We want a remote-controlled walking toy robot in the range, for children of about four to eight. We're a toy brand without a factory, so a contract toy maker will build 100,000 sets a year. They do moulding in most plastics, die casting, presswork, spring and wire work, turning, cold heading, printing and painting, board assembly and packing, and they have motor, electronics and hardware suppliers close by. We'll sell several colour schemes off the same tools.

It should shuffle forward and back at one or two steps a second, glide at 100 mm/s or more on fresh batteries, and turn. The arms and head should move along with the steps, and there should be sounds and lights. Children also want to pose it: each arm should lift sideways to at least 40° and stay there. The remote needs forward, back, left, right and a dance. Line of sight across a room is enough. It's for hard, smooth indoor floors.

Keep the robot under 260 mm tall, 165 mm wide with its arms down, and 120 mm deep in full stride. The whole set with batteries should stay under 700 g. The robot runs on 6 V from ordinary AA cells (up to 14.5 x 50.5 mm each), and the remote takes AAs too. The remote should be no more than 125 mm long and 70 mm wide. Batteries must be out of reach without a tool, and nothing small may come loose when they're changed. Head, arms and legs have to take the 90 N pull and 0.34 N m twist of EN 71-1, and the legs the 67 N sideways pull of ASTM F963. Somebody will force the arms round and hold the robot back while it's driving. Neither may break it.

# The design

**Walking without falling over**

The set may weigh 700 g. Less a remote of about 96 g with its cells, I size the drive for a 600 g robot, which is 6 N on the floor. Rolling drag at a tenth of that is 0.6 N. The robot must also turn, so the feet need separate drives.

My first thought is a gearbox in the torso with cranks to the legs. One motor there can step but not steer. Two would put 48 g of motor high up, where I want cells, wiring and the hip bearings. I put one 130-size motor across each foot instead, 15 mm above the floor, driving two wheels at the heel. Two free rollers carry the toe. One foot drives while the other stands, and that makes a step. Both together glide, and opposite directions turn the robot. The foot isn't handed, so one set of foot tools serves both sides.

The motor gives 0.83 mN m at 3800 rpm. Three spur stages, 10:34, 10:36 and 12:32, make 32.6:1. The 22 mm wheels then turn at 116 rpm, or 134 mm/s. At 70 % efficiency the rated push is 0.83 x 32.6 x 0.7 / 11 = 1.7 N a foot. Two stages alone would give 12.2:1, with 358 mm/s and 0.65 N, which is too fast to step with and has almost no reserve. At stall the push is 8.9 N. With a grip of about 1, the tyres slip at 6 N or less even with the whole robot on one foot, so on the floor they should slip before the motor stalls.

Four cells make 6 V. They lie across the back, one above another at 14.8 mm pitch, in a box 60 mm wide. Two by two would be shorter, but the box would end 61 mm behind the hips, past the heel at 55. The cells' 92 g sits 34 mm back, which moves the balance point about 92 x 34 / 492 = 6 mm behind the ankles. The foot stands on rollers 23 mm ahead of the ankle and wheels 33 mm behind it.

**Keeping the soles flat**

The legs are 48 mm from hip to ankle and swing 10° each way. On a rigid ankle, 10° would lift one end of the 56 mm wheelbase by 9.7 mm. So a second bar, 12 mm behind the leg's axis and as long as the leg, makes a parallelogram with it and keeps the sole level. Its four pivots are steel pins with 0.1 mm of play. The body can still rock by 4 x 0.05 / 12, about 1° each way.

A foot moves 4 x 48 x sin 10° = 33 mm against the other from one end of the stride to the other. That takes 0.25 s at 134 mm/s.

**One swing for legs, arms and head**

A motor each for head and arms would add wiring and weight. Instead each leg has a lever, 30 mm long, reaching up to a rocker on the neck post. The rocker sends the other leg back, turns the head 15° and swings the arms about 21° through 19 mm levers. Its slots open toward the face, so the limbs are laid in from the front, and a screwed strap closes them. A sensor on the main board reads a flat on that strap. The controller can then end a step before the leg's lever meets its stop.

**Children's hands**

Both legs run on one 5 mm steel axle. A 67 N sideways pull at the ankle gives 67 x 48 = 3216 N mm, or 262 MPa in the axle. At 4 mm it would be 512 MPa. Each leg bears on two lands about 20 mm apart, and the lever's collar behind the pelvis wall keeps the leg on.

Each arm turns on an 11.5 mm hollow stub in two torso bearings. A 90 N pull straight down at the hand, 32 mm out from the wall, puts about 20 MPa in the stub. Pulled up with the arm at its 45° stop, the hand is about 53 mm out and the stub sees 33 MPa. ABS yields at about 40. The arm lever grips an octagon on the stub with a slit acetal hub and clicks round when forced, at an estimated 50 N mm. Sideways the arm hinges on the ball's screw boss. An O-ring of 1.5 mm cord squeezed into 1.1 mm holds the pose.

**Pieces and processes**

At 100,000 a year the skins are injection-moulded ABS, 1.6 to 1.8 mm thick. Blow-moulded limbs would have no screw bosses or bearings inside. Head, torso and arms split front and back, legs and feet lengthwise, so most bearings and bosses form in the mould's opening direction. Most outer skins have 1.5° of draft and most inner features 0.6°. The battery box needs slides for its cover's tabs.

Coloured trims are mouldings of their own, so a new scheme is only a change of resin. Visor, dome and belly window are translucent blue polycarbonate. The rocker strap is polycarbonate too, in white, for its strength. The gearbox halves are acetal, because they are also the axle's bearings. Nylon and acetal gears alternate. Axles and larger pins are headed steel wire, knurled where they are pressed. The battery contacts are stamped stainless strip, nickel-plated.

I buy in motors, speaker, switches, lamps, 2 mm pins, screws, O-rings and plugs.

**Wires and power**

The main board stands behind the belly window. Each motor's two wires lie in the seams of foot and leg and pass over the pelvis wall. Eight wires from the head run through the neck post's 7.4 mm bore. The remote is infrared, since line of sight is enough, and the receiver is planned under the dome. Receiver, stride sensor and control chips aren't in the model yet. The board stops both motors after 0.5 s above 0.3 A. Two motors at their rated 0.12 A stay below that, and a single stalled one draws 0.46 A. Rails beside each battery contact let a plus nub through but hold off a reversed cell.

**Putting it together**

Gearboxes come first, then each foot closes round its gearbox and each leg over its foot. The legs slide onto the hip bracket's axle. The rear torso lies on its back and takes head, legs and arms from the front, then strap, board and plugs. The chest closes it with six screws from behind. For service, removing the chest exposes every plug on the main board. A motor is slow to change, because leg, foot and gearbox must all be opened and a wheel pulled off.

**Check against the brief**

- Height: met, 230 of 260 mm.
- Width, arms down: met, 148 of 165 mm.
- Depth: met, 97 mm with feet level and about 109 of 120 mm in full stride.
- Mass: estimated at 588 of 700 g (robot 400, remote 50, six cells 138), to be weighed.
- Glide: met by calculation, 134 mm/s at 6 V where 100 is asked.
- Steps: the drive allows one or two a second. The standing foot is held only by its idle gear train, so its grip is to be tested.
- Turning, with head and arms following: the linkage provides it, to be tested on the floor.
- Arm lift: met, 45° for the 40° wanted. How long the O-ring holds is to be tested.
- Sounds, lights and five commands: speaker, lamps and keys are drawn. Receiver, control chips and voice chip must still be added. Range across a room is to be tested.
- Remote: met, about 107 x 61 mm within 125 x 70, with two AAs side by side in the handle.
- AA cells at 6 V: met, in bays 56.4 mm long for 50.5 mm cells, at 14.8 mm pitch for 14.5 mm.
- Battery access: both covers need a screwdriver, so that part is met. Whether the O-ring keeps each screw on its cover through cell changes is to be tested.
- Colour schemes: met, as each colour is its own moulding.
- 90 N pull: the arm's stub has a factor of about two on paper when pulled down, but only 40 / 33 = 1.2 when pulled up, with no notch counted. It must get thicker or a stronger plastic. The rest of the arm, the head and the legs are to be tested.
- 67 N sideways: 262 MPa in the axle, so its wire must be ordered to yield above that. The complete leg is to be tested.
- 0.34 N m twist: to be tested for head, arms and legs. Twisting the head against the stride stop bends the rocker strap to about 40 MPa at a screw hole, which would leave an ABS strap no margin. In polycarbonate, which yields at about 60 MPa, it has a factor of 60 / 40 = 1.5 on paper.
- Forced arms and blocked feet: a slipping hub is drawn and a current cut-off planned, both to be tested.
- Floors: smooth ones only. The gearbox clears the floor by 1 mm, for a low foot. That stays open: if worn tyres or tile joints make it scrape, the wheels must grow. Carpet is out.

design.py (build123d, millimetres) builds the pieces and their assembly, and ends with product, the parts list, where each made piece names the folder of its shop programs. Its other words: bodies: what moves as one, the first standing still; joins: how the copies of a body hold; joints: a tree, each at 0 in the pose drawn; stops: copies that meet at the end of a range; loops: pins that close a linkage; couples: gears, screws, belts and cables; rolls: how it runs on the floor; cables: drawn only; order: each copy with the way it comes from, and how far; show: about six seconds of the product at work; along: threaded on before the wire is fixed; beside: lies by the product; in_place: wound, tied or threaded where it sits; yearly: how many are made in a year; spec: the ratings, loads, sizes and flows of such a product; drives: what moves each axis. Part 1 of 4:

FILE: design.py
"""Remote-controlled walking toy robot with its infrared remote.

A geared motor in each foot drives two wheels. The legs swing with the feet, and a rocker on the neck post passes
their swing on to the arms and the head. The face looks along -y; the robot's left is +x.
"""
import math
from bisect import bisect
from collections import namedtuple
from functools import cache
from itertools import accumulate

from build123d import *


# ---------------------------------------------------------------- sizes
# Parting planes. A place on one is (u, v); w is the height over it.
FRONTAL = Plane.XZ  # u = x, v = z, w toward the face
SAGITTAL = Plane.YZ  # u = y, v = z, w = x
LENGTHWISE = Plane((0, 0, 0), (0, 0, 1), (-1, 0, 0))  # u = z, v = y, w = -x
LEVEL = Plane.XY
FRONT, REAR = 1, -1
OUTER, INNER = 1, -1
TOP, BOTTOM = 1, -1
FAR = 70  # beyond every skin

# A sculpted body: rows of (v, u from, u to, height over the parting, depth under it, fullness) on a parting plane.
# Fullness 2 is an ellipse, 5 nearly square. crest: where it is thickest; square: its fullness on the low side of the crest.
Form = namedtuple("Form", "on rows start end crest square", defaults=(None, None))

# Mouldings
WALL, LIMB_WALL, RIB = 1.8, 1.6, 1.3
DRAFT, SKIN_DRAFT = 0.6, 1.5
PLAY = 0.15  # each side of a running fit, and in all round a steel pin
SNUG = 0.1  # each side of a trapped piece
PIVOT_PLAY = 0.1  # in all, round the steel pivots of hips, ankles and links, which leaves the body 1 degree of pitch each way
LEAD_IN = 0.3
TIGHT, STEEL_TIGHT = 0.06, 0.02  # interference of a press fit; of steel in the shells and wheels
SCRIBE, SCRIBE_DEEP = 0.9, 0.55  # panel lines

# Tapping screws with their wells and bosses
Fixing = namedtuple("Fixing", "d length head pilot clear boss well floor")
BIG = Fixing(2.6, 8, 4.9, 2.1, 2.8, 4.8, 5.4, 1.6)
SMALL = Fixing(2.3, 6, 4.4, 1.8, 2.5, 4.2, 4.9, 1.3)
DEEP = BIG._replace(length=10)  # it runs on past the root of a shoulder's pivot, and stiffens it
LONG, IN_PC = SMALL._replace(length=8, boss=6.4), SMALL._replace(pilot=1.95, boss=4.6)  # for the battery covers; for the visor
KEEPER, KEEPER_SEAT = (2, 1), (4.6, 0.8)  # an O-ring under a battery cover keeps its screw
Screwed = namedtuple("Screwed", "on side fixing at level pilot")  # side: where the head is; level: w of the well's end; pilot: its depth
WELL_WALL, SPIGOT = 1.15, 1  # a boss enters its well's tube, which locates the halves

# Skeleton
HEAD_Z = 180.5
SHOULDER_X, SHOULDER_Z = 39, 126
HIP_X, HIP_Z = 35, 77
ANKLE_Z = 29
LEG_LENGTH = HIP_Z - ANKLE_Z
LINK_X, LINK_Y = -2, 12  # the parallel link's pivots lie inside and behind the leg's; the body's weight rests between the two
ROCKER_Z, HIP_LEVER_X, ARM_LEVER_X = 107, 19.4, 25
HIP_LEVER, ARM_LEVER = ROCKER_Z - HIP_Z, SHOULDER_Z - ROCKER_Z
HIP_SWING, ARM_LIFT = 10, 45  # each way; sideways by hand
ARM_CARRY = 8  # the arms swing about this much ahead of plumb

STRIDE = 1
LEFT_LIFT, RIGHT_LIFT = 8, 14
REMOTE_AT, REMOTE_TURN = (4, -89, 0), 5

# Head, about its centre
HEAD_R, HEAD_A, HEAD_FULL = 42, 58, 2.15  # an egg about x
EAR_X, EAR_R, EAR_H, EAR_FLANGE = 54, 15.5, 4, (50.5, 52, 17)  # flange: from, to, radius
CAP_WALL = 1.5
DOME_R, DOME_TOP, DOME_FLANGE, DOME_BOARD_FLATS = 9.5, 49.5, (35.7, 38.7, 11.2), 20
VISOR = ((0, 22.5), (21.5, 22.5), (27, 29.5), (39, 22), (41, -3))  # from the brow to the lower corner
VISOR_LOW, VISOR_T = -9.5, 1.6
VISOR_POSTS, VISOR_PEGS = (((0, 18.7), 29), ((0, -5.7), 33)), ((32, 22.5), (37.8, 0.3))
PEG_D = 2
EYE, EYE_R, LENS_R, LENS_H, EYE_CUP_W = (23.5, 9), 10.3, 7.4, 1.6, 24
EYE_BOARD, EYE_BOARD_W, EYE_BOARD_HOLE = (58, 14), 18, 9
CROWN, CROWN_BACK, CROWN_PROUD, CROWN_PEG = ((0, 34.2), (11, 34.2), (17.5, 36.8), (17.5, 46)), 11.5, 0.8, (7, 37.2)
CROWN_NOSE = ((6, -24.2), (11, -23.2), (15, -19.7), (17.8, -14.5), (17.8, -10))  # its outline from above
INLAY_SUNK = 0.45  # trims lie this deep in the skin
BROW_LINE = ((0, 26.2), (19.5, 26.2), (25, 31.5), (31, 35.5))
CHIN_LINE = ((21.3, -7), (23.5, -20), (28.5, -36.5))
MOUTH = ((0, -15.5), (21, -15.5), (18.5, -21.5), (0, -21.5))
SPEAKER_Z, SPEAKER_W, SOUND_RING, SOUND_HOLE = -2, -34.5, 10, 1.8
HEAD_SCREWS = [Screwed(FRONTAL, REAR, BIG, (s * u, v), level, pilot) for u, v, level, pilot in ((29, 28, 0, 13), (35, -5, 10, 19), (29, -28, 0, 15)) for s in (1, -1)]

# Neck
POST_D, POST_BORE, POST_KEY_D, POST_FLATS, POST_END, POST_KEYED = 12, 7.4, 11, 9.6, 114, 7
POST_FLANGE, POST_FLANGE_Z = 17, (141, 143.4)
NECK_RIB_Z, COLLAR_TUBE = (121.3, 122.9), 15.2
COLLAR = ((0, -23), (14, -18), (16.5, -10), (17, 0), (15, 11), (8, 15.5), (0, 15.5))
COLLAR_TOP = ((-24, 133.7), (-17.5, 136.8), (-10, 138), (0, 138.2), (10, 137.9), (16.5, 136.3))
COLLAR_T, NECK_R = 2.4, 14
BALL_END, LEVER_T, STALK, NECKED = 4.6, 3.2, 2.4, 5
ROCKER_HALF, ROCKER_WIDE, ROCKER_T, ROCKER_HUB, ROCKER_SLOT_FROM = 28.5, 10, 3.4, 15, 16
ROCKER_SLOT = BALL_END + 2 * PLAY  # between rocker and strap
STRAP_HIGH, STRAP_SCREW_X, STRAP_PAD = 4.4, 12, 5.6
STRAP_TARGET = 9.2, 8.5  # the flat that the stride sensor reads: its reach to each side, its height over the neck's axis

# Torso, about the floor under it
TORSO = Form(FRONTAL, ((92, -38, 38, 30, 24, 2.6), (102, -38.5, 38.5, 31, 24.5, 2.6), (112, -38, 38, 30, 24, 2.6), (123, -35.5, 35.5, 27, 23, 2.6)), (33.7, 2.05), (15, 3))
BELLY = Form(FRONTAL, ((88, -38, 38, 29.5, 9, 2.4), (92, -38.5, 38.5, 31.2, 9, 2.4), (99, -39, 39, 33, 9, 2.4), (107, -39, 39, 33.7, 9, 2.4), (116, -38.5, 38.5, 31.7, 9, 2.4), (124, -36.5, 36.5, 27.6, 9, 2.4)), None, (8, 2))
WINDOW_Z, WINDOW_HALF, WINDOW_CORNER, WINDOW_HIGH = 107, 30.3, (28.3, 8.5), 15
WINDOW_PEG, LIGHT_HOLE = (25.5, WINDOW_Z), (32, 24)
CHEST_LINE = ((0, 127), (18, 127), (22, 130), (31.5, 129.7))
BELLY_LINES = (((31.5, 106), (36.5, 106.5)), ((35.5, 94.5), (29, 92), (24, 87.5), (22.5, 80), (19, 73), (13.5, 67)))
LIP_LINE = ((0, 90), (9, 90.5), (16, 92))
VENTS, VENT_Z, VENT = (22.5, 25.6, 28.7), (119.5, 125), 1.9
HIP_NOTCH, HIP_NOTCH_BACK = ((27.15, 50), (50, 50), (50, 92), (40, 90), (34, 83), (27.15, 78.6)), 17
HIP_ROOM, SHOULDER_ROOM = (32.8, 16), (31.1, 13.1)  # from this x outward, of this radius
PELVIS_WALL, PELVIS_TOP = (24.8, 26.8), 85.4  # it keeps a leg on the hip axle
SHOULDER_WALL, SHOULDER_RIB, SHOULDER_WALL_LOW = (28.5, 30.7), (17.9, 20.1), 117  # the two bearings of a shoulder
LEVER_STOP_Z = 119.4, 120.8  # a rib that keeps the arm lever on its octagon
TORSO_SCREWS = [Screwed(FRONTAL, REAR, BIG, (s * u, v), level, pilot) for u, v, level, pilot in ((13.7, 124.6, 0, 17), (33.5, 97, 0, 12), (15.5, 66, 0, 10)) for s in (1, -1)]
MAIN_BOARD, MAIN_BOARD_Z, MAIN_BOARD_W, MAIN_BOARD_HOLE = (46, 33), 100, 13, 14.5
BOARD_T, BOARD_HOLE = 1.2, 2.5
SWITCH_AT, SWITCH_W, SWITCH_PAD, SWITCH_SIZE = (-33, 109), -16.2, (6.8, 12.4), (8.5, 3.7, 3.5)

# Hip bracket, screwed into the torso's back: it carries the hip axle, the links' pins and the main board
HIP_AXLE_D, HIP_AXLE_L, BRACKET_PIN_D, BRACKET_PIN_L = 5, 88, 3, 12
BRACKET_PLATE, BRACKET_T = ((18, 71.3), (21.4, 74), (24.4, 74), (24.4, 82), (22, 84.4), (22, 103)), 2
CHEEK_X, CHEEK_R, LINK_TUBE_D, LINK_TUBE_X = (14.2, 17.6), 5.5, 6.4, (21.4, 31.2)
STRIDE_STOP_Z, BRACKET_RIB_Z = (92, 94.4), (74, 101)
BRACKET_SCREWS = [Screwed(FRONTAL, FRONT, BIG, (u, 90), -LINK_Y - BRACKET_T / 2, 13) for u in (9.5, -9.5)]

# Battery boxes for AA cells (IEC LR6: 14.5 x 50.5 at most)
CELL_D, CELL_L, CELL_PITCH, BAY_LONG = 14.3, 50.3, 14.8, 56.4
BOX_HALF, BOX_Z, BOX_RIM, BAY_FLOOR, BAY_Z = 30, (71, 134), 42.8, 27, 102.5
CELL_ZS = [BAY_Z + CELL_PITCH * (k - 1.5) for k in range(4)]
CELL_OFF_FLOOR = 7.2
COVER_T, COVER_TAB, COVER_TAB_X, COVER_SCREW_Z = 1.8, (7, 1.3), 22, 68
COVER_RIBS, COVER_RIB, COVER_STEP_Z = (93, 106), (46, 6), 82
CONTACT_T, CONTACT_HIGH, CONTACT_HALF, TONGUE, TONGUE_FOLD = 0.5, 12, 2.85, (3.4, 5), 75
CONTACT_CORNER, CONTACT_EYE = 0.4, (1, 1.2 - TONGUE[1])  # the wire's eye: across, place
# How far a plate reaches to each side of its tongue. The corner contact's tongue stands aside, over the pelvis wall
CONTACT_SPANS = {"end": (CONTACT_HALF,) * 2, "bridge": (CELL_PITCH / 2 + CONTACT_HALF,) * 2, "corner": (TONGUE[0] / 2, CELL_PITCH / 2 + CONTACT_HALF)}
# Two rails flank each plate and part it from the next. An LR6's plus nub (5.5 across at most, 1 high at least) passes between them; a reversed cell's flat end stops short of the plate
RAIL_WIDE, RAIL_PROUD, RAIL_HIGH, RAIL_LOW = 1.8, 0.7, 13, 8.8  # a plate straddles the low ones
DIVIDER_HIGH = 4  # the rib between two cells
SPRING_D, SPRING_WIRE, SPRING_FREE = 4.8, 0.5, 8
SPRING_FITTED = BAY_LONG - 2 * CONTACT_T - CELL_L

# Arm, about the centre of the shoulder ball; +x is outward
BALL_R, BALL_BAND, BALL_DEEP, BALL_FLAT = 11.8, 5.2, 11.6, -7.75
STUB_D, STUB_BORE, STUB_FLANGE, STUB_FLATS, STUB_END = 11.5, 5, (-12.1, -10.7, 13.6), 10.4, -15.7
STUB_TIP_D, STUB_TIP, STUB_ROOT = 9.6, SHOULDER_RIB[0] - SHOULDER_X, 0.5  # its second bearing; the blend into the ball
CLUTCH_FLATS, CLUTCH_WALL = 8, 1.6  # the lever clicks round the stub at about 50 N mm
UPPER_SLOPE, UPPER_TOP, UPPER_HALF, UPPER_END = 37, 10.8, 7.2, 20.6  # the upper arm points this far below level
WEB_T, WEB_HALF, WEB_TOP, STOP_PAD = 4.2, 4, 6, 2.2  # the web reaches WEB_HALF round its eyes, and WEB_TOP above them where it leaves the ball
RING_BORE, RING_CORD, RING_ROOM = 4.5, 1.5, 1.1  # the O-ring that brakes the upper arm
FOREARM = Form(FRONTAL, ((-24, 7, 34.7, 13, 13, 2.4), (-19, 5.3, 34, 13.5, 13.5, 2.3), (-14, 6, 32, 13, 13, 2.2), (-10, 9.3, 29.5, 11.5, 11.5, 2.1), (-6, 15, 26.5, 7.5, 7.5, 2)), (7, 3), (2.8, 1.7))
HAND = Form(FRONTAL, ((-48, 14.5, 34, 11, 11, 2.6), (-43, 11.5, 35, 11.5, 11.5, 2.5), (-38, 11, 35, 11.5, 11.5, 2.4), (-32, 14, 33, 10.5, 10.5, 2.3), (-26, 16, 30, 8, 8, 2.2)), (5, 3.2), (4, 2))
SHOULDER_SCREW = Screwed(FRONTAL, REAR, DEEP, (0, 0), -WEB_T / 2, 9.2)
ARM_SCREWS = [Screwed(FRONTAL, REAR, SMALL, (21, -13), -WEB_T / 2, 11), Screwed(FRONTAL, REAR, SMALL, (27.5, -36.5), 0, 7)]
ARM_STRIPE = ((22.5, -9.5), (27, -13), (30, -18.5), (31.3, -25))
HAND_DIMPLE = ((30.6, -33), (31.2, -36.6))
THUMB_ROOT, THUMB_LEAN, THUMB = (14.3, -43), 30, (5, 1.8, 10.5)  # root, tip, length
FINGER_ROOT, FINGER_LEAN, FINGER_PITCH = (26, -49.4), 36, 4.6
FINGER, FINGER_LENGTHS, FINGER_PLATE = (5.8, 3.7), (12, 14, 12), (8.6, 14.8, 2.2)

# Leg, about the hip axis in its seam; +x is outward
LEG = Form(SAGITTAL, ((-68, -27, 27, 24, 24, 3.2), (-58, -26, 27, 24, 24, 3.2), (-48, -23.5, 26, 23.2, 23.2, 3.1), (-40, -21.5, 23.5, 21.2, 21.2, 2.8), (-31, -18, 19.5, 17.7, 17.7, 2.6),
                      (-25, -14.8, 15.3, 13.8, 13.8, 2.6), (-22.5, -13, 13.8, 12, 12, 2.6), (-18, -14.3, 14.8, 13, 12.6, 2.6), (-13.5, -13.3, 14, 12, 9.8, 2.7), (-11, -12.6, 13.6, 10.8, 7.6, 2.9),
                      (-6, -14.6, 14.5, 12, 7.4, 2.9), (0, -15.2, 14.8, 12.5, 7.4, 2.5)), None, (12.5, 2))
SKIRT = ((-40, -44.8), (-19.8, -44.8), (-19, -48), (-14, -53), (-8, -62), (7, -62), (13, -52), (19.5, -40), (40, -39), (40, -80), (-40, -80))
KNEE_PANEL = ((-30, -30.5), (-17, -30.5), (-16.6, -34), (-18.3, -42), (-19.2, -47), (-30, -47))
KNEE_PAD_Z, KNEE_PAD_HALF, KNEE_PAD_PROUD = (-25, -18.7), 4.5, 0.5
SHIN_STRIPE = ((-9.5, -27), (-12.5, -37))
DECK_Z, NOTCH_Y = -5.5, 5  # behind NOTCH_Y the inner half is open for link and wires
ANKLE_CAP_D, ANKLE_CAP_H, ANKLE_PAD_X = 20, 2.8, 23.8
ANKLE_PIN_D, ANKLE_PIN_L, ANKLE_GRIP_X, ANKLE_BOSS, CAP_SPIGOT = 3, 48, 17.5, (17.2, 20.3, 7), (6, 1.4)
HIP_STUB_D, HIP_STUB_ROOT, HIP_SOCKET, HIP_HUB, HIP_BOSS = 9, 11.4, 3.6, 13, 8.4
HIP_LAND = 3  # a leg runs on the axle at the stub's end and deep in its outer boss; between them the bore has draft
HIP_KEY_D, HIP_KEY_Z = 4.6, 6.6  # the boss of the lever's screw lies along the stub and keys the lever
LINK_T, LINK_EYE, LINK_HUB, LINK_HUB_D = 3.2, 6.4, 4.4, 5
LINK_BAR = ((-2.7, 1.7), (-6.5, -7), (-6.5, -38), (-2.2, -49), (1.5, -46.5), (-1.5, -39), (-1.5, -5.2), (2, -2.2))  # about the upper eye, cranked to pass the knee
HIP_SCREW = Screwed(SAGITTAL, OUTER, SMALL, (-11.2, -0.5), 0, 6.5)
HIP_SCOOP = 8.6  # the hip screw lies in a scoop that is open to the front
SHIN_SCREWS = [Screwed(SAGITTAL, INNER, SMALL, (-14.5, -35.5), 0, 11), Screwed(SAGITTAL, INNER, SMALL, (14.8, -31.5), 0, 7)]

# Foot, about the floor under the ankle
SOLE_Z = 1.5
FOOT = Form(LENGTHWISE, ((-20, SOLE_Z, 27.5, 20.8, 20.8, 2.4), (-13, SOLE_Z, 32, 21.2, 21.2, 2.6), (-6, SOLE_Z, 36, 21.3, 21.3, 2.9), (6, SOLE_Z, 37.5, 21.3, 21.3, 3), (16, SOLE_Z, 35, 21.3, 21.3, 3),
                         (26, SOLE_Z, 28.5, 20.8, 20.8, 3), (34, SOLE_Z, 27, 20.3, 20.3, 3.2), (43, SOLE_Z, 26, 19.5, 19.5, 3.2)), (17, 2.3), (12, 3), 10, 5)
TOE_LINE = ((-39, 13), (-30, 14), (-21, 17.5), (-14, 23.5))
FOOT_SLOT, FOOT_SLOT_HALF = (3.5, 16), 5

# Foot drive
MODULE, SHIFT, BACKLASH = 0.5, 0.3, 0.06
STAGES = ((10, 34), (10, 36), (12, 32))  # 32.6 : 1, so 3800 rpm give 116 rpm and 134 mm/s
RATIO = math.prod(b / a for a, b in STAGES)
CENTRES = [MODULE * (a + b) / 2 for a, b in STAGES]  # under load the play of the bores adds 0.15
TRAIN_SLOPE, WHEEL_D, TYRE_T, WHEEL_X, PIN_D = 11, 22, 2, (7.4, 12.4), 2
AXLE_D, AXLE_END_D, AXLE_SEAT_D, AXLE_COLLAR, HUB_FLOOR = 2.5, 2.1, 2.8, (3.8, 0.8), 1  # journals, wheel seats, gear seat; the gear stops on the collar, a wheel on the floor of its hub
MOTOR_AT = (0, WHEEL_D / 2 + sum(CENTRES[1:]) * math.sin(math.radians(TRAIN_SLOPE)))
FIRST_AT, SECOND_AT, AXLE_AT = ((CENTRES[0] + r * math.cos(math.radians(TRAIN_SLOPE)), MOTOR_AT[1] - r * math.sin(math.radians(TRAIN_SLOPE))) for r in (0, CENTRES[1], sum(CENTRES[1:])))
MOTOR_X, MOTOR_D, MOTOR_FLATS, MOTOR_L, MOTOR_BOSS, MOTOR_TAB = 9.8, 20.1, 15.1, 25, (6.1, 1.6), 6.6  # 130 frame
PINION_X, FIRST_X, SECOND_X, OUTPUT_X = (12, 15.2), (0, 3.8, 12.2, 14.7), (-3.4, 0.4, 2.9, 3.4), (-3.4, -0.3)
CASE_WALL, CASE_ROOM, CASE_TOWER, CASE_BOSS, CASE_FLANGE = 1.2, 4, 15.4, 7.1, 1.4
CASE_EARS = (((-6, 5), (-14, 5), (-17, 13), (-17, 21), (-6, 21)), ((13, 21), (25, 19), (21, 29.2), (16, 29.2)), ((40, 7), (52, 8.3), (52, 15.7), (40, 17)))
CASE_SCREWS = ((-11.6, 8), (18.6, 26.4))
FOOT_SCREWS = [Screwed(SAGITTAL, OUTER, SMALL, at, CASE_FLANGE, pilot) for at, pilot in (((-13.4, 17), 18), ((48.4, 12), 15))]
ROLLER_D, ROLLER_Y, ROLLER_X = 10, -23, (7, 10.6)
PINS = {"Link": 16, "Roller": 30, "First": 20, "Second": 12}  # their lengths
SOLE_WINDOWS = (((16.5, 42), 13), ((-28.3, -17.7), 11))

# Remote, about the middle of its key pad in the seam
REMOTE_BASE = -14
PAD = Form(LEVEL, ((-18, -22.7, 22.7, 19.3, 15.3, 3), (-10, -27, 27, 21.3, 16, 3.2), (0, -28.5, 28.5, 22.3, 16, 3.3), (10, -27, 27, 21.8, 16, 3.2), (18, -22.7, 22.7, 19.6, 15.3, 3)), (7, 2.1), (7, 2.1))
HANDLE = Form(LEVEL, ((-66, -20.3, 20.3, 12, 16, 3.2), (-54, -20.5, 20.5, 14, 16, 3.4), (-40, -20, 20, 16, 16, 3.4), (-28, -19.8, 19.8, 17.3, 16, 3.6), (-17, -20, 20, 19, 16, 3.8)), (14, 3), (6, 2.6))
HANDLE_BASE = HANDLE._replace(rows=tuple((*row[:5], 5) for row in HANDLE.rows))
CUSHION = Form(LEVEL, ((-66, -21.7, 21.7, 13.1, 9, 3.1), (-54, -23.9, 23.9, 15.2, 9, 3), (-40, -23, 23, 17.2, 9, 3.2), (-28, -21, 21, 18.4, 9, 3.6)), (15.2, 3), (6, 3))
SWELL = Form(LEVEL, ((-61, -23, 23, 9, 11, 3), (-54, -23.9, 23.9, 9, 11.5, 3), (-44, -23.3, 23.3, 9, 11.5, 3.1)), (13, 2), (14, 2))  # the bottom follows the grips
GRIP_EDGE = ((25, -41), (17, -35.5), (12, -34), (9, -38), (9.5, -47), (13, -58), (17, -66), (25, -72))
GRIP_GROOVES = [((11.8 + 0.9 * k, -40.3 - 4.3 * k), (19 + 1.4 * k, -35.3 - 4 * k)) for k in range(5)]
PAD_LINE = ((0, -16.7), (9, -16.2), (18, -13.5), (23.5, -7.5))
GRIP_PEGS = (13.7, -41.5), (15, -53)
SIDE_CAP_X, SIDE_CAP_R, SIDE_CAP_H, SIDE_CAP_EARS = 27.6, 10.5, 2.8, (22.6, 23.9, 12.3)
SIDE_KEY, FORE_KEY = ((9.8, -11), (21.5, 0), (9.8, 11)), ((-8.6, 3.3), (8.6, 3.3), (0, 14.4))
KEY_SPOTS = ((14.2, 0), (0, 7.3), (-14.2, 0), (0, -7.3), (0, -29))
KEY_PROUD, KEY_CORNER, KEY_GUIDE_Z, KEY_FLANGE, ROUND_KEY = 1.8, 1.7, 14.6, 1, (8.8, 19.7)
TACT_H, KEY_TRAVEL, KEY_FREE = 5, 0.25, 0.3  # a key lies on its switch, this far short of its guide
REMOTE_BOARD, REMOTE_BOARD_Z = ((0, 19), (13, 19), (19.5, 11), (19.5, -15), (9, -20), (9, -35), (0, -35)), 6.2
REMOTE_BOARD_HOLES = (13, 14.2), (13, -14.2)
CAP_SCREWS, GRIP_SCREWS = ([Screwed(LEVEL, BOTTOM, SMALL, (s * u, v), 0, pilot) for s in (1, -1)] for u, v, pilot in ((24.1, 0, 12), (19.4, -53, 6.6)))  # under the side caps; under the grips
REMOTE_SCREWS, GRIP_BOSS_TOP = CAP_SCREWS + GRIP_SCREWS, 7
REMOTE_BAY_Y, REMOTE_FLOOR = -37, 2.2
REMOTE_COVER, REMOTE_COVER_T, REMOTE_COVER_SLIDE = (15.8, -82, -3), 1.6, 1.4  # half its width; it runs out through the tail; front
REMOTE_COVER_SCREW = 0, -71
REMOTE_CUP, REMOTE_TONGUE = (7.4, 3.4), (10, 1.2)
EMITTER_Y, EMITTER_PADS_Y = 18.5, 15.5

# Lamps and plugs on the boards, in each board's own frame
LEAD_PITCH, LEAD_D, LEAD_HOLE, WIRE_PAD = 2.54, 0.5, 0.9, 0.7
BELLY_LAMP, DOME_LAMP = (0, WINDOW_Z - MAIN_BOARD_Z), (0, -4.6)
PLUG_PITCH, PLUG_TOP, SOCKET_HIGH = 2, 8, 6  # JST PH
POWER_SOCKET, MOTOR_SOCKETS, HEAD_SOCKET = (-5, -6), ((13, -12.5), (-13, -12.5)), (0, -12.5)
STRIDE_SENSOR = 6, ROCKER_Z - MAIN_BOARD_Z  # behind the main board, facing the flat of the rocker's strap
EYE_PADS, DOME_PADS, REMOTE_SOCKET = ((-1.5, -4), (1.5, -4)), ((-6.4, -1.6), (-6.4, 1.4), (6.4, 1.4), (6.4, -1.6)), (8.3, 7)
WIRE_D = 0.9


# ---------------------------------------------------------------- shapes that the mouldings share
def tan(degrees):
    return math.tan(math.radians(degrees))


def polar(r, degrees):
    return r * math.cos(math.radians(degrees)), r * math.sin(math.radians(degrees))


def paired(*spots):
    """These places and their mirror images across u = 0."""
    return [(s * u, v) for u, v in spots for s in (1, -1)]


def symmetric(half):
    """The whole outline from its half at +u."""
    return [*half, *((-u, v) for u, v in reversed(half) if u)]


def cone(on, at, d, w0, w1, draft=0.0):
    """A round post or hole, d across at w0, that widens by draft toward w1."""
    seat = Plane(on.from_local_coords((*at, w0)), on.x_dir, on.z_dir * math.copysign(1, w1 - w0))
    high = abs(w1 - w0)
    return Solid.make_cone(d / 2, d / 2 + high * tan(draft), high, seat) if draft else Solid.make_cylinder(d / 2, high, seat)


def bore(on, at, d, mouth, end, draft=0.0):
    """A hole, d across at its end, with a lead-in at its mouth."""
    inside = mouth + math.copysign(LEAD_IN, end - mouth)
    wide = d + 2 * abs(inside - end) * tan(draft)
    return cone(on, at, d, end, inside, draft).fuse(cone(on, at, wide, inside, 2 * mouth - inside, 45))


def prism(on, outline, w0, w1, draft=0.0, r=0.0, grow=0.0):
    """A pad or pocket with this outline at w0, its corners rounded by r, that widens by draft toward w1."""
    wire = Wire.make_polygon([(u, v, 0) for u, v in outline])
    wire = wire.fillet_2d(r, wire.vertices()) if r else wire
    grow += max(abs(w1 - w0) * tan(draft), 0)
    face = Face(wire.offset_2d(grow, Kind.ARC if r else Kind.INTERSECTION) if grow else wire)
    wide, narrow = (w1, w0) if draft > 0 else (w0, w1)
    face = face if face.normal_at().Z * (narrow - wide) > 0 else -face
    way = Vector(0, 0, narrow - wide)
    solid = Solid.extrude_taper(face, way, abs(draft)) if draft else Solid.extrude(face, way)
    return on.offset(wide).location * (solid if solid.center().Z * way.Z > 0 else solid.mirror(Plane.XY))


def slab(on, us, vs, w0, w1, draft=0.0, r=0.0):
    """A rectangular rib, pad or pocket between us and between vs."""
    return prism(on, [(us[0], vs[0]), (us[1], vs[0]), (us[1], vs[1]), (us[0], vs[1])], w0, w1, draft, r)


def stroke(points, width):
    """The outline of a line of this width along points."""
    spots = [Vector(*p) for p in points]
    ways = [(b - a).normalized() for a, b in zip(spots, spots[1:])]
    turns = [(a + b) / (1 + a.dot(b)) * (width / 2) for a, b in zip([ways[0], *ways], [*ways, ways[-1]])]
    return [(p.X - s * t.Y, p.Y + s * t.X) for s in (1, -1) for p, t in list(zip(spots, turns))[::s]]


def turned(profile, axis=Axis.Z, on=Plane.XZ):
    """A body of revolution; a corner of three numbers is reached by an arc of that radius."""
    with BuildPart() as body:
        with BuildSketch(on):
            with BuildLine():
                for a, b in zip(profile, [*profile[1:], profile[0]]):
                    RadiusArc(a[:2], b[:2], b[2]) if len(b) == 3 else Line(a[:2], b)
            make_face()
        revolve(axis=axis)
    return body.part


def beyond(on, side, w=0.0):
    """All that lies past w on that side of a parting plane."""
    return slab(on, (-300, 300), (-300, 300), w, side * 300)


@cache
def profile_of(form):
    """A form's rows with its domed ends, closely spaced on curves that never overshoot them."""
    def domed(row, depth, power):
        v, u0, u1, high, low, n = row
        u = (u0 + u1) / 2 if form.crest is None else form.crest
        return [(v + depth * (1 - f ** power) ** (1 / power), u + (u0 - u) * f, u + (u1 - u) * f, high * f, low * f, n) for f in (0.99, 0.96, 0.9, 0.8, 0.7, 0.6, 0.5, 0.4, 0.3, 0.2)]

    rows = [*(domed(form.rows[0], -form.start[0], form.start[1])[::-1] if form.start else ()), *form.rows, *domed(form.rows[-1], *form.end)]
    steps = [math.hypot(b[0] - a[0], max(abs(q - p) for p, q in zip(a[1:5], b[1:5]))) for a, b in zip(rows, rows[1:])]
    rates = [[(q - p) / h for p, q in zip(a, b)] for a, b, h in zip(rows, rows[1:], steps)]
    slopes = [rates[0], *([2 * p * q / (p + q) if p * q > 0 else 0 for p, q in zip(a, b)] for a, b in zip(rates, rates[1:])), rates[-1]]
    run, out = [0, *accumulate(steps)], []
    for i in range(601):
        k = min(bisect(run, s := run[-1] * i / 600), len(steps)) - 1
        t, h = (s - run[k]) / steps[k], steps[k]
        out.append([(1 + 2 * t) * (1 - t) ** 2 * a + t * (1 - t) ** 2 * h * p + t * t * (3 - 2 * t) * b + t * t * (t - 1) * h * q for a, b, p, q in zip(rows[k], rows[k + 1], slopes[k], slopes[k + 1])])
    return out


def section(form, side, row, sunk, slope, tilt):
    """Half a cross-section. It starts sunk under the parting and leans in by slope, the draft; tilt is the draft of an end face."""
    v, u0, u1, high, low, n = row
    crest = (u0 + u1) / 2 if form.crest is None else form.crest
    high = (high if side > 0 else low) + sunk
    lean = min(slope * high, 0.3 * (crest - u0))
    fine = []
    for k in range(201):
        reach, power = (u1 - crest, n) if k <= 100 else (u0 - crest, form.square or n)
        across, rise = (abs(round(c, 9)) ** (2 / power) for c in polar(1, 0.9 * k))
        fine.append(Vector(crest + (reach - math.copysign(lean * rise, reach)) * across, v + tilt * high * rise, side * (high * rise - sunk)))
    run = [0, *accumulate((b - a).length for a, b in zip(fine, fine[1:]))]
    spots = [(bisect(run, s := run[-1] * k / 14) - 1, s) for k in range(1, 14)]
    points = [fine[0], *(fine[i] + (fine[i + 1] - fine[i]) * ((s - run[i]) / (run[i + 1] - run[i])) for i, s in spots), fine[-1]]
    ways = [Vector(-lean, way * tilt * high, way * side * high).normalized() * (run[-1] / 14) for way in (1, -1)]
    return form.on.location * Wire([Edge.make_spline(points, ways, parameters=list(range(15)), scale=False), Edge.make_line(fine[-1], fine[0])])


@cache
def skin(form, side, inset=0.0):
    """The half of a form on that side, inset deep under its surface. It reaches a little past the parting."""
    fine = profile_of(form)
    first, last = fine[0][0], fine[-1][0]
    rows = []
    for row in fine[::20 if len(form.rows) > 4 else 30]:
        v = row[0] + inset * (first + last - 2 * row[0]) / (last - first)
        near = [(r, math.sqrt(max(inset ** 2 - (r[0] - v) ** 2, 0))) for r in fine if abs(r[0] - v) <= abs(inset) + 1e-6]
        sizes = [s * (min(s * r[i] - t for r, t in near) if inset > 0 else max(s * r[i] + t for r, t in near)) for i, s in ((1, -1), (2, 1), (3, 1), (4, 1))]
        rows.append((v, *sizes, row[5]))
    pairs = zip([rows[0], *rows], [*rows[1:], rows[-1]])
    steep = [min(math.hypot(1, max(abs(b[1] - a[1]), abs(b[2] - a[2])) / (b[0] - a[0])), 4) for a, b in pairs]
    tilts = [tan(1), *[0] * (len(rows) - 2), -tan(1)]
    return Solid.make_loft([section(form, side, row, 0.4 + abs(inset) / 4, tan(SKIN_DRAFT) * s, tilt) for row, s, tilt in zip(rows, steep, tilts)])


def clipped(solids, on, side, *bodies):
    """Ribs and posts on that side of the parting, cut off where they leave these bodies."""
    outside = beyond(on, side).cut(*bodies)
    return [solid.cut(outside) for solid in solids]


def scribed(on, lines, side, under, width=SCRIBE, start=2, draft=0.0):
    """Grooves along lines in the skin on that side, down to the body under it."""
    return [prism(on, stroke(line, width), side * start, side * HEAD_R, draft).cut(under) for line in lines]


def both_ways(line):
    return [line, [(-u, v) for u, v in line]]


def across(half):
    """A line from the middle out to +u, continued to -u."""
    return [*((-u, v) for u, v in reversed(half[1:])), *half[1:]]


def tube(s):
    """The tube round a screw's well."""
    return cone(s.on, s.at, s.fixing.well + 2 * WELL_WALL, s.level, s.side * FAR, DRAFT)


def seat(s):
    return s.level + s.side * (SPIGOT + s.fixing.floor)


def well(s):
    return cone(s.on, s.at, s.fixing.well, seat(s), s.side * FAR, DRAFT)


def well_holes(s):
    """A well, its screw's hole and the socket that takes the boss."""
    return [well(s), cone(s.on, s.at, s.fixing.clear, s.level, seat(s) + s.side), cone(s.on, s.at, s.fixing.boss + 2 * SNUG, s.level - s.side, s.level + s.side * SPIGOT)]


def boss(s):
    return cone(s.on, s.at, s.fixing.boss, s.level + s.side * SPIGOT, -s.side * FAR, DRAFT)


def pilot_hole(on, at, mouth, end, fixing=SMALL):
    return cone(on, at, fixing.pilot + 0.05, mouth - math.copysign(1, end - mouth), end, -DRAFT)


def pilot(s):
    tip = s.level + s.side * SPIGOT
    return pilot_hole(s.on, s.at, tip, tip - s.side * s.pilot, s.fixing)


def keeper_seat(on, at, mouth, inward):
    d, deep = KEEPER_SEAT
    return cone(on, at, d, mouth - inward, mouth + inward * deep)


def stepped_boss(s, gap, step=1.0):
    """A boss whose slim end carries an eye, gap thick, between its shoulder and the well's tube."""
    shoulder = s.level - s.side * gap
    return [cone(s.on, s.at, s.fixing.boss - 0.04, s.level + s.side * SPIGOT, shoulder - s.side, DRAFT), cone(s.on, s.at, s.fixing.boss + 2 * step, shoulder, -s.side * FAR, DRAFT)]


def crown_radius(r, high):
    return (r * r + high * high) / (2 * high)


def top_hat(r, start, rim, high, flange=None):
    """The half section of a hollow cap along its second axis: a flange, a side wall up to rim, and a crown so high."""
    lean = (rim - start) * tan(1)
    crown = crown_radius(r - lean, high)
    inner_r = r - lean - CAP_WALL
    inner_rim = rim + high - crown + math.sqrt((crown - CAP_WALL) ** 2 - inner_r ** 2)
    foot = [(flange[2], start), (flange[2] - lean, flange[1]), (r, flange[1])] if flange else [(r, start)]
    return [(inner_r + lean, start), *foot, (r - lean, rim), (0, rim + high, -crown), (0, rim + high - CAP_WALL), (inner_r, inner_rim, crown - CAP_WALL)]


# ---------------------------------------------------------------- head
@cache
def egg(side, inset=0.0):
    """The head's surface, inset deep; its seam lies on the other side."""
    spots = [((HEAD_A - inset) * math.copysign(abs(c) ** (2 / HEAD_FULL), c), side * (HEAD_R - inset) * s ** (2 / HEAD_FULL)) for c, s in (polar(1, a) for a in range(10, 171, 10))]
    with BuildPart() as body:
        with BuildSketch():
            with BuildLine():
                Spline(*spots)
                Polyline(spots[-1], (spots[-1][0], 0), (spots[0][0], 0), spots[0])
            make_face()
        revolve(axis=Axis.X)
    return body.part


def visor_blank(w0, grow=0.0):
    """The visor's outline, pushed out through the face from w0."""
    corner = VISOR[-1]
    with BuildPart() as blank:
        with BuildSketch(FRONTAL.offset(w0)) as outline:
            with BuildLine():
                Polyline(*across(VISOR))
                ThreePointArc(corner, (0, VISOR_LOW), (-corner[0], corner[1]))
            make_face()
            fillet(outline.vertices(), 2)
            if grow:
                offset(amount=grow)
        extrude(amount=FAR, dir=FRONTAL.z_dir)
    return blank.part


def head_openings(grow=0.0):
    """The holes in the head's seam: ear caps, dome and neck."""
    return [*(cone(SAGITTAL, (0, 0), 2 * (EAR_R + SNUG + grow), s * EAR_FLANGE[1] - s, s * FAR) for s in (1, -1)),
            cone(LEVEL, (0, 0), 2 * (DOME_R + SNUG + grow), 30, FAR), cone(LEVEL, (0, 0), POST_D + 2 * (SNUG + grow), POST_FLANGE_Z[0] - HEAD_Z + 1, -FAR)]


def head_shell(side, posts):
    """What both halves of the head share: the skin, and the seats of ear caps, dome and neck post."""
    low, high = (z - HEAD_Z for z in POST_FLANGE_Z)
    half = POST_FLANGE / 2 + SNUG
    dome_floor, wide = DOME_FLANGE[0] - BOARD_T - SNUG, DOME_FLANGE[2] + 2 * SNUG
    with BuildPart() as shell:
        add(egg(side))
        add(egg(side, WALL), mode=Mode.SUBTRACT)
        add(slab(FRONTAL, (-EAR_X, EAR_X), (-FAR, FAR), 0, side * FAR), mode=Mode.INTERSECT)
        ear_ribs = [slab(FRONTAL, (s * (EAR_FLANGE[0] - 0.3 - LIMB_WALL), s * (EAR_FLANGE[0] - 0.3)), (-30, 30), 0, side * 30, DRAFT).cut(cone(SAGITTAL, (0, 0), 2 * EAR_R - 3, -FAR, FAR)) for s in (1, -1)]
        dome_box = slab(FRONTAL, (-wide - RIB, wide + RIB), (dome_floor - RIB, 50), 0, side * 30, DRAFT).cut(slab(FRONTAL, (-wide, wide), (dome_floor, 60), 0, side * 30, -DRAFT))
        board_stops = [slab(FRONTAL, (u - RIB / 2, u + RIB / 2), (dome_floor - 0.5, DOME_FLANGE[0] - 0.3), side * (DOME_BOARD_FLATS / 2 - 0.2), side * 30, DRAFT) for u in (-3.5, 3.5)]
        neck_box = slab(FRONTAL, (-half - RIB, half + RIB), (-50, high + SNUG + RIB), 0, side * 30, DRAFT).cut(slab(FRONTAL, (-half - 0.1, half + 0.1), (-60, high + SNUG), 0, side * 30, -DRAFT))
        add(clipped([*ear_ribs, dome_box, *board_stops, neck_box, *posts], FRONTAL, side, egg(side, WALL / 2)))
        add([cone(SAGITTAL, (0, 0), 2 * (EAR_FLANGE[2] + SNUG), s * (EAR_FLANGE[0] - 0.05), s * (EAR_FLANGE[1] + SNUG)) for s in (1, -1)], mode=Mode.SUBTRACT)
        add(keyed(2 * (DOME_FLANGE[2] + SNUG), DOME_BOARD_FLATS + 2 * SNUG, dome_floor, DOME_FLANGE[0]), mode=Mode.SUBTRACT)
        add(cone(LEVEL, (0, 0), 2 * (DOME_FLANGE[2] + SNUG), DOME_FLANGE[0] - SNUG, DOME_FLANGE[1] + SNUG), mode=Mode.SUBTRACT)
        add(slab(FRONTAL, (-half + 0.05, half - 0.05), (low - SNUG, high - 0.5), -half, half), mode=Mode.SUBTRACT)
        add(cone(LEVEL, (0, 0), POST_BORE + 2, high - 1, high + 5), mode=Mode.SUBTRACT)  # way for the wires
        add(head_openings(), mode=Mode.SUBTRACT)
    return shell.part


def eye_cups(grow=0.0):
    """The reflectors behind the visor."""
    return [cone(FRONTAL, at, 8 + 2 * grow, EYE_CUP_W - grow, HEAD_R + 2, 30) for at in paired(EYE)]


def visor_sockets():
    return [cone(FRONTAL, at, SMALL.boss + 0.6, w, FAR, DRAFT) for at, w in VISOR_POSTS]


def make_head_front():
    board_spots = paired((EYE_BOARD_HOLE, EYE[1]))
    with BuildPart() as face:
        add(head_shell(FRONT, [*map(boss, HEAD_SCREWS), *(cone(FRONTAL, at, SMALL.boss, EYE_BOARD_W, FAR, DRAFT) for at in board_spots)]))
        add((visor_blank(5, LIMB_WALL) & egg(FRONT, WALL / 3)).cut(egg(FRONT, VISOR_T + SNUG + LIMB_WALL)))  # floor under the visor
        sockets = [cone(FRONTAL, at, SMALL.boss + 0.6 + 2 * RIB, w - SMALL.floor, FAR, DRAFT) for at, w in VISOR_POSTS]
        add(clipped([*eye_cups(RIB), *sockets], FRONTAL, FRONT, egg(FRONT, VISOR_T + 0.9)))
        add(visor_blank(5, SNUG).cut(egg(FRONT, VISOR_T + SNUG)), mode=Mode.SUBTRACT)
        add([cup & visor_blank(5, -0.5) for cup in eye_cups()] + visor_sockets(), mode=Mode.SUBTRACT)
        add([cone(FRONTAL, at, 5.4, EYE_BOARD_W, FAR) for at in paired(EYE)], mode=Mode.SUBTRACT)
        add([cone(FRONTAL, at, SMALL.clear, w - 3, w + 1) for at, w in VISOR_POSTS], mode=Mode.SUBTRACT)
        add([cone(FRONTAL, at, PEG_D + 2 * SNUG, 10, FAR) for at in paired(*VISOR_PEGS)], mode=Mode.SUBTRACT)
        add([*map(pilot, HEAD_SCREWS), *(pilot_hole(FRONTAL, at, EYE_BOARD_W, EYE_BOARD_W + 10) for at in board_spots)], mode=Mode.SUBTRACT)
        add(prism(FRONTAL, symmetric(CROWN)[1:], CROWN_BACK - SNUG, FAR, r=2.5, grow=SNUG).cut(egg(FRONT, INLAY_SUNK)), mode=Mode.SUBTRACT)
        add([cone(FRONTAL, at, PEG_D + 2 * SNUG, CROWN_BACK, FAR, DRAFT) for at in paired(CROWN_PEG)], mode=Mode.SUBTRACT)
        add(scribed(FRONTAL, [across(BROW_LINE), *both_ways(CHIN_LINE)], FRONT, egg(FRONT, SCRIBE_DEEP), 0.6, 6, DRAFT), mode=Mode.SUBTRACT)
        add(prism(FRONTAL, symmetric(MOUTH[1:-1]), 5, FAR, r=0.8).cut(egg(FRONT, 0.5)), mode=Mode.SUBTRACT)
    return face.part


def make_head_rear():
    with BuildPart() as back:
        speaker_ring = cone(FRONTAL, (0, SPEAKER_Z), 28.2 + 2 * RIB, SPEAKER_W + 2.5, -FAR, DRAFT)
        add(head_shell(REAR, [*map(tube, HEAD_SCREWS), speaker_ring]))
        add(cone(FRONTAL, (0, SPEAKER_Z), 28.2, SPEAKER_W, SPEAKER_W + 3, DRAFT), mode=Mode.SUBTRACT)
        add(cone(FRONTAL, (0, SPEAKER_Z), 25.4, SPEAKER_W + 1, -FAR, -DRAFT) & egg(REAR, WALL - 0.1), mode=Mode.SUBTRACT)
        with BuildSketch(FRONTAL.offset(SPEAKER_W)):
            with Locations((0, SPEAKER_Z)):
                Circle(SOUND_HOLE / 2)
                with PolarLocations(SOUND_RING, 8):
                    Circle(SOUND_HOLE / 2)
        extrude(amount=-15, mode=Mode.SUBTRACT)
        add([hole for s in HEAD_SCREWS for hole in well_holes(s)], mode=Mode.SUBTRACT)
    return back.part


def on_face(at):
    """The place on the face at (u, v), z pointing out of it."""
    point, normal = egg(FRONT).find_intersection_points(Axis(FRONTAL.from_local_coords((*at, FAR)), -FRONTAL.z_dir))[0]
    return Plane(point, z_dir=normal).location


def make_visor():
    with BuildPart() as visor:
        add(egg(FRONT).cut(egg(FRONT, VISOR_T)))
        add(visor_blank(5), mode=Mode.INTERSECT)
        posts = [cone(FRONTAL, at, IN_PC.boss, w, FAR, DRAFT) for at, w in VISOR_POSTS]
        pegs = [cone(FRONTAL, at, PEG_D, 10, FAR).cut(egg(FRONT, VISOR_T + 2.2)) for at in paired(*VISOR_PEGS)]
        add([post & egg(FRONT, VISOR_T / 2) for post in posts + pegs])
        lens = turned([(0, -3), (EYE_R + 1.8, -3), (EYE_R - 0.4, 0.2), (LENS_R + 0.9, 0.5), (LENS_R, -0.3), (0, LENS_H, -crown_radius(LENS_R, LENS_H + 0.3))])  # a dome in a raised rim
        hollow = turned([(0, -3), (LENS_R, -3), (0, LENS_H - VISOR_T, -crown_radius(LENS_R, 3 + LENS_H - VISOR_T))])
        add([(on_face(at) * lens).cut(egg(FRONT, VISOR_T / 2)) for at in paired(EYE)])
        add([on_face(at) * hollow for at in paired(EYE)], mode=Mode.SUBTRACT)
        add([pilot_hole(FRONTAL, at, w, w + 6, IN_PC) for at, w in VISOR_POSTS], mode=Mode.SUBTRACT)
    return visor.part


def make_crown():
    with BuildPart() as crown:
        add(egg(FRONT, -CROWN_PROUD).cut(egg(FRONT, INLAY_SUNK)))
        add(prism(FRONTAL, symmetric(CROWN)[1:], CROWN_BACK, 26, -DRAFT, r=2.5), mode=Mode.INTERSECT)
        add(prism(LEVEL, symmetric(CROWN_NOSE), 30, 50), mode=Mode.INTERSECT)
        add([cone(FRONTAL, at, PEG_D, CROWN_BACK + 0.5, FAR, DRAFT) & egg(FRONT) for at in paired(CROWN_PEG)])
    return crown.part


def make_dome():
    rise = DOME_R - 1
    with BuildPart() as dome:
        add(turned(top_hat(DOME_R, DOME_FLANGE[0], DOME_TOP - rise, rise, DOME_FLANGE)))
    return dome.part


def make_ear_cap():
    with BuildPart() as cap:
        add(turned(top_hat(EAR_R, EAR_FLANGE[0], EAR_X + 0.8, EAR_H - 0.8, EAR_FLANGE)))
    return cap.part


def post_d(z):
    """The neck post tapers from its flange down."""
    return POST_D - 2 * (POST_FLANGE_Z[0] - z) * tan(DRAFT)


def keyed(d, flats, z0, z1, draft=0.0, square=False):
    """A round end along z with two flats, or four, which narrows by draft toward z1."""
    with BuildPart() as end:
        with BuildSketch(Plane.XY.offset(z0)):
            Circle(d / 2)
            Rectangle(flats if square else 2 * d, flats, mode=Mode.INTERSECT)
        extrude(amount=z1 - z0, taper=draft)
    return end.part


def make_neck_post():
    half, shoulder = POST_FLANGE / 2, POST_END + POST_KEYED
    with BuildPart() as post:
        add(slab(LEVEL, (-half, half), (-half, half), *POST_FLANGE_Z, r=1.5))
        add(cone(LEVEL, (0, 0), POST_D, POST_FLANGE_Z[0], shoulder, -DRAFT))
        add(keyed(POST_KEY_D, POST_FLATS, shoulder, POST_END, DRAFT))
        chamfer(post.faces().sort_by(Axis.Z)[0].edges(), 0.3)
        add(cone(LEVEL, (0, 0), POST_BORE, POST_END, POST_FLANGE_Z[1], DRAFT), mode=Mode.SUBTRACT)
    return post.part


def collar_band(top, thick):
    """A sheet along x that follows the torso's top, from top above it to thick lower."""
    with BuildPart() as band:
        with BuildSketch(SAGITTAL):
            with BuildLine():
                upper, lower = (Spline(*((y, z + top - drop) for y, z in COLLAR_TOP)) for drop in (0, thick))
                Line(upper @ 0, lower @ 0)
                Line(upper @ 1, lower @ 1)
            make_face()
        extrude(amount=20, both=True)
    return band.part


def make_collar():
    foot, top = NECK_RIB_Z[1] + SNUG, HEAD_Z - HEAD_R
    with BuildPart() as collar:
        add(collar_band(0, COLLAR_T))
        add(prism(LEVEL, symmetric(COLLAR[:-1]), 120, 145), mode=Mode.INTERSECT)
        add(cone(LEVEL, (0, 0), 2 * NECK_R, top - 2, top))  # the head rests on it
        add(cone(LEVEL, (0, 0), COLLAR_TUBE - 0.3, foot, top - 1, DRAFT))
        add(cone(LEVEL, (0, 0), post_d(foot) + 2 * PLAY, foot, top + 1, DRAFT), mode=Mode.SUBTRACT)
    return collar.part


def strap_pilots():
    return [pilot_hole(FRONTAL, at, ROCKER_SLOT / 2, -ROCKER_WIDE / 2 - 0.5) for at in paired((STRAP_SCREW_X, 0))]


def make_rocker():
    """Its slots are open toward the face, where the strap closes them once the levers lie in them."""
    top, back, face = POST_END + POST_KEYED - ROCKER_Z, ROCKER_WIDE / 2, ROCKER_SLOT / 2
    with BuildPart() as rocker:
        add(prism(LEVEL, symmetric([(ROCKER_SLOT_FROM, -face), (ROCKER_SLOT_FROM, face), (ROCKER_HALF, face), (ROCKER_HALF, back)]), -ROCKER_T / 2, ROCKER_T / 2, r=1))
        add([cone(LEVEL, (0, 0), ROCKER_HUB, -ROCKER_T / 2, ROCKER_T / 2), cone(LEVEL, (0, 0), ROCKER_HUB, ROCKER_T / 2, top, -1)])
        add([cone(FRONTAL, at, IN_PC.boss, face, -back) for at in paired((STRAP_SCREW_X, 0))])
        add(keyed(POST_KEY_D + 2 * SNUG, POST_FLATS + 2 * SNUG, top, top - POST_KEYED - 0.2, DRAFT), mode=Mode.SUBTRACT)
        add([cone(LEVEL, (0, 0), POST_BORE + 1.6, top - POST_KEYED, -ROCKER_T, 3), *strap_pilots()], mode=Mode.SUBTRACT)
    return rocker.part


def strap_bow(grow=0.0):
    """The room for the rocker's hub, grown."""
    return cone(LEVEL, (0, 0), ROCKER_HUB + 2 * (PLAY + grow), -STRAP_PAD, STRAP_PAD)

def make_rocker_strap():
    """It has the stride sensor's flat on both sides of its bow, so that it goes on either way up."""
    face, front, (reach, target) = ROCKER_SLOT / 2, ROCKER_WIDE / 2, STRAP_TARGET
    with BuildPart() as strap:
        add(slab(FRONTAL, (-ROCKER_HALF, ROCKER_HALF), (-STRAP_HIGH / 2, STRAP_HIGH / 2), face, ROCKER_HUB, -DRAFT, r=1))
        flat = slab(FRONTAL, (-reach, reach), (-STRAP_HIGH, STRAP_HIGH), target, face, DRAFT)
        add(strap_bow(WALL).fuse(flat, beyond(FRONTAL, REAR, front)), mode=Mode.INTERSECT)
        add([cone(FRONTAL, at, STRAP_PAD, face, front) for at in paired((STRAP_SCREW_X, 0))])
        add([strap_bow(), *(cone(FRONTAL, at, SMALL.clear, 0, ROCKER_HUB) for at in paired((STRAP_SCREW_X, 0)))], mode=Mode.SUBTRACT)
    return strap.part


# ---------------------------------------------------------------- torso
def window_blank(grow=0.0):
    """The belly window's outline, pushed out through the chest."""
    (u, v), z = WINDOW_CORNER, WINDOW_Z
    with BuildPart() as blank:
        with BuildSketch(FRONTAL.offset(12)) as outline:
            with BuildLine():
                for s in (1, -1):
                    ThreePointArc((-u, z + s * v), (0, z + s * WINDOW_HIGH), (u, z + s * v))
                    ThreePointArc((s * u, z - v), (s * WINDOW_HALF, z), (s * u, z + v))
            make_face()
            fillet(outline.vertices(), 2.5)
            if grow:
                offset(amount=grow)
        extrude(amount=30, dir=FRONTAL.z_dir)
    return blank.part


def stadium(ends, r, x0, x1, z=0.0):
    """A pad along x, round-ended between two values of y."""
    with BuildPart() as pad:
        with BuildSketch(SAGITTAL.offset(x0)):
            with Locations((sum(ends) / 2, z)):
                SlotOverall(ends[1] - ends[0], 2 * r)
        extrude(amount=x1 - x0)
    return pad.part


def torso_openings(side, grow=0.0):
    """Where hips, links, shoulders and collar pass the torso's skin."""
    reach = 40 if side == FRONT else HIP_NOTCH_BACK
    tube_r, flange_x = LINK_TUBE_D / 2 + SNUG + grow, SHOULDER_X + STUB_FLANGE[0] - 0.2
    link_ways = [stadium((-tube_r, LINK_Y + tube_r), tube_r, s * LINK_TUBE_X[0] - s * 0.3, s * HIP_X, HIP_Z) for s in (1, -1)] if side == REAR else []
    return [*(prism(FRONTAL, outline, -side, side * (reach + grow), -DRAFT, grow=grow) for outline in both_ways(HIP_NOTCH)), *link_ways,
            *(cone(SAGITTAL, (0, z), 2 * (r + grow), s * 25, s * 50) & slab(FRONTAL, (s * (x - grow), s * 60), (z - 20, z + 20), -side, side * 20, -DRAFT) for (x, r), z in ((HIP_ROOM, HIP_Z), (SHOULDER_ROOM, SHOULDER_Z)) for s in (1, -1)),
            *(bore(SAGITTAL, (0, SHOULDER_Z), STUB_D + 2 * (PLAY + grow), s * (SHOULDER_WALL[1] + LEAD_IN), s * (flange_x + 1)) for s in (1, -1)),
            *(cone(SAGITTAL, (0, SHOULDER_Z), STUB_FLANGE[2] + 2 * (PLAY + SNUG + grow), s * (flange_x - grow), s * (SHOULDER_WALL[0] + grow)) for s in (1, -1)),
            prism(LEVEL, symmetric(COLLAR[:-1]), 131, 145, grow=SNUG + grow)]


def battery_tower(inset, depth):
    return slab(FRONTAL, (inset - BOX_HALF, BOX_HALF - inset), (BOX_Z[0] + inset, BOX_Z[1] - inset), -depth, -0.2 + inset / 2, DRAFT, r=3 - inset)


def torso_core(side):
    """The middle of the torso's wall."""
    return [skin(TORSO, side, WALL / 2), *([battery_tower(LIMB_WALL / 2, BAY_FLOOR - LIMB_WALL / 2)] if side == REAR else [])]


def torso_ribs(side, posts):
    """The walls that carry hips, shoulders and neck, with their split bores."""
    reach, (u, v) = side * 35, TORSO_SCREWS[0].at
    low, high = (55, PELVIS_TOP), (SHOULDER_WALL_LOW, 140)
    tie = ((u, SHOULDER_RIB[1] - 1), (v - 2.6, v + 2.6) if side == REAR else (v - RIB / 2, v + RIB / 2))  # from the upper screw to the shoulder's rib
    lever_stop = ((SHOULDER_RIB[1] - 1, ARM_LEVER_X - LEVER_T / 2 - 0.3), LEVER_STOP_Z)
    walls = [slab(FRONTAL, (s * a, s * b), vs, 0, reach, DRAFT) for (a, b), vs in ((PELVIS_WALL, low), (SHOULDER_WALL, high), (SHOULDER_RIB, high), tie, lever_stop) for s in (1, -1)]
    key_way = HIP_KEY_D / 2 + HIP_KEY_Z * tan(HIP_SWING) + 0.4
    bores = [*(cone(SAGITTAL, (0, SHOULDER_Z), STUB_TIP_D + 2 * PLAY, s * (SHOULDER_RIB[0] - 0.3), s * ARM_LEVER_X) for s in (1, -1)),
             cone(SAGITTAL, (0, HIP_Z), HIP_STUB_D + 0.5, -HIP_X, HIP_X), slab(SAGITTAL, (-key_way, key_way), (HIP_Z, PELVIS_TOP + 1), -HIP_X, HIP_X)]
    neck = slab(FRONTAL, (-u - RIB / 2, u + RIB / 2), NECK_RIB_Z, 0, reach, DRAFT).cut(cone(LEVEL, (0, 0), post_d(NECK_RIB_Z[1]) + 2 * PLAY, 110, 130))  # from screw to screw
    return clipped([*(wall.cut(*bores) for wall in walls), neck, *posts], FRONTAL, side, *torso_core(side))


def switch_backing():
    """It reaches across the seam and bears on the switch beside its terminals."""
    u, v = SWITCH_AT
    return [slab(FRONTAL, (u - 1.7, u - 0.7), (v - 3.6, v + 3.6), SWITCH_W + SWITCH_SIZE[2] + SNUG, 35, DRAFT), slab(FRONTAL, (u - 7, u - 1), (v - RIB / 2, v + RIB / 2), 0, 35, DRAFT)]


def make_torso_front():
    under = skin(TORSO, FRONT, SCRIBE_DEEP)
    with BuildPart() as chest:
        add(skin(TORSO, FRONT).cut(skin(TORSO, FRONT, WALL)))
        add(beyond(FRONTAL, FRONT), mode=Mode.INTERSECT)
        add(torso_ribs(FRONT, [*map(boss, TORSO_SCREWS), *switch_backing()]))
        add(window_blank(SNUG).cut(skin(TORSO, FRONT, INLAY_SUNK)), mode=Mode.SUBTRACT)
        with BuildSketch(FRONTAL.offset(20)):
            with Locations((0, WINDOW_Z)):
                RectangleRounded(*LIGHT_HOLE, 11)
            with Locations(*paired(WINDOW_PEG)):
                Circle(PEG_D / 2 + SNUG)
        extrude(amount=20, mode=Mode.SUBTRACT)
        add(scribed(FRONTAL, [across(CHEST_LINE), across(LIP_LINE), *(line for half in BELLY_LINES for line in both_ways(half))], FRONT, under), mode=Mode.SUBTRACT)
        add([slab(FRONTAL, (u - VENT / 2, u + VENT / 2), VENT_Z, 5, FAR, r=VENT / 2 - 0.1).cut(skin(TORSO, FRONT, INLAY_SUNK)) for u in VENTS], mode=Mode.SUBTRACT)
        add(torso_openings(FRONT), mode=Mode.SUBTRACT)
        add(list(map(pilot, TORSO_SCREWS)), mode=Mode.SUBTRACT)
    return chest.part


TORSO_BAY = Pos(0, BAY_FLOOR, 0)
# Contacts: (side of the bay, place of the tongue, the cell that its spring presses, its piece)
TORSO_CONTACTS = ((-1, sum(CELL_ZS[:2]) / 2, CELL_ZS[0], "corner"), (1, sum(CELL_ZS[:2]) / 2, CELL_ZS[1], "bridge"), (-1, BAY_Z, CELL_ZS[2], "bridge"),
                  (1, sum(CELL_ZS[2:]) / 2, CELL_ZS[3], "bridge"), (-1, CELL_ZS[3], None, "end"))
REMOTE_CONTACTS = ((1, -CELL_PITCH / 2, -CELL_PITCH / 2, "end"), (-1, 0, CELL_PITCH / 2, "bridge"), (1, CELL_PITCH / 2, None, "end"))


def battery_bay():
    return slab(FRONTAL, (-BAY_LONG / 2, BAY_LONG / 2), (BAY_Z - 2 * CELL_PITCH, BAY_Z + 2 * CELL_PITCH), -BAY_FLOOR, -50, DRAFT, r=1.5)


def bay_fittings(lanes, contacts):
    """A bay's rails and dividers, and the slots of its contacts' tongues; x runs along the cells, y rises from the floor."""
    def straddled(s, z, t):
        return any(side == s and math.isclose(at, z + t * CELL_PITCH / 2, abs_tol=0.1) and (kind == "bridge" or cell == z) for side, at, cell, kind in contacts)

    wall, plate, near, tongue = BAY_LONG / 2, BAY_LONG / 2 - CONTACT_T, CONTACT_HALF + PLAY, TONGUE[0] / 2 + PLAY
    rails = [slab(FRONTAL, (s * (plate - RAIL_PROUD), s * (wall + 0.6)), (z + t * near, z + t * (near + RAIL_WIDE)), 0.3, -RAIL_LOW if straddled(s, z, t) else -RAIL_HIGH, -DRAFT) for s in (1, -1) for z in lanes for t in (1, -1)]
    dividers = [slab(FRONTAL, (-wall - 0.5, wall + 0.5), (z + (CELL_PITCH - RIB) / 2, z + (CELL_PITCH + RIB) / 2), -DIVIDER_HIGH, 0.3, DRAFT) for z in lanes[:-1]]
    slots = [slab(FRONTAL, (s * (plate - SNUG), s * wall), (at - tongue, at + tongue), 3, 0) for s, at, *_ in contacts]
    slots += [slab(FRONTAL, (s * (plate - SNUG), s * wall), (at - tongue, at + tongue), 0, -DIVIDER_HIGH - 1, DRAFT) for s, at, _, kind in contacts if kind != "end"]
    return rails + dividers, slots


def cover_slots(reach=4):
    wide, thick = COVER_TAB
    return [slab(LEVEL, (s * COVER_TAB_X - wide / 2 - PLAY, s * COVER_TAB_X + wide / 2 + PLAY), (BOX_RIM - thick - SNUG, BOX_RIM + SNUG), BOX_Z[1] - 2.5, BOX_Z[1] + reach) for s in (1, -1)]


def cover_post_core(grow=0.0):
    return cone(FRONTAL, (0, COVER_SCREW_Z), 3.4 + 2 * grow, 7.5 - BOX_RIM - grow, 0, DRAFT)
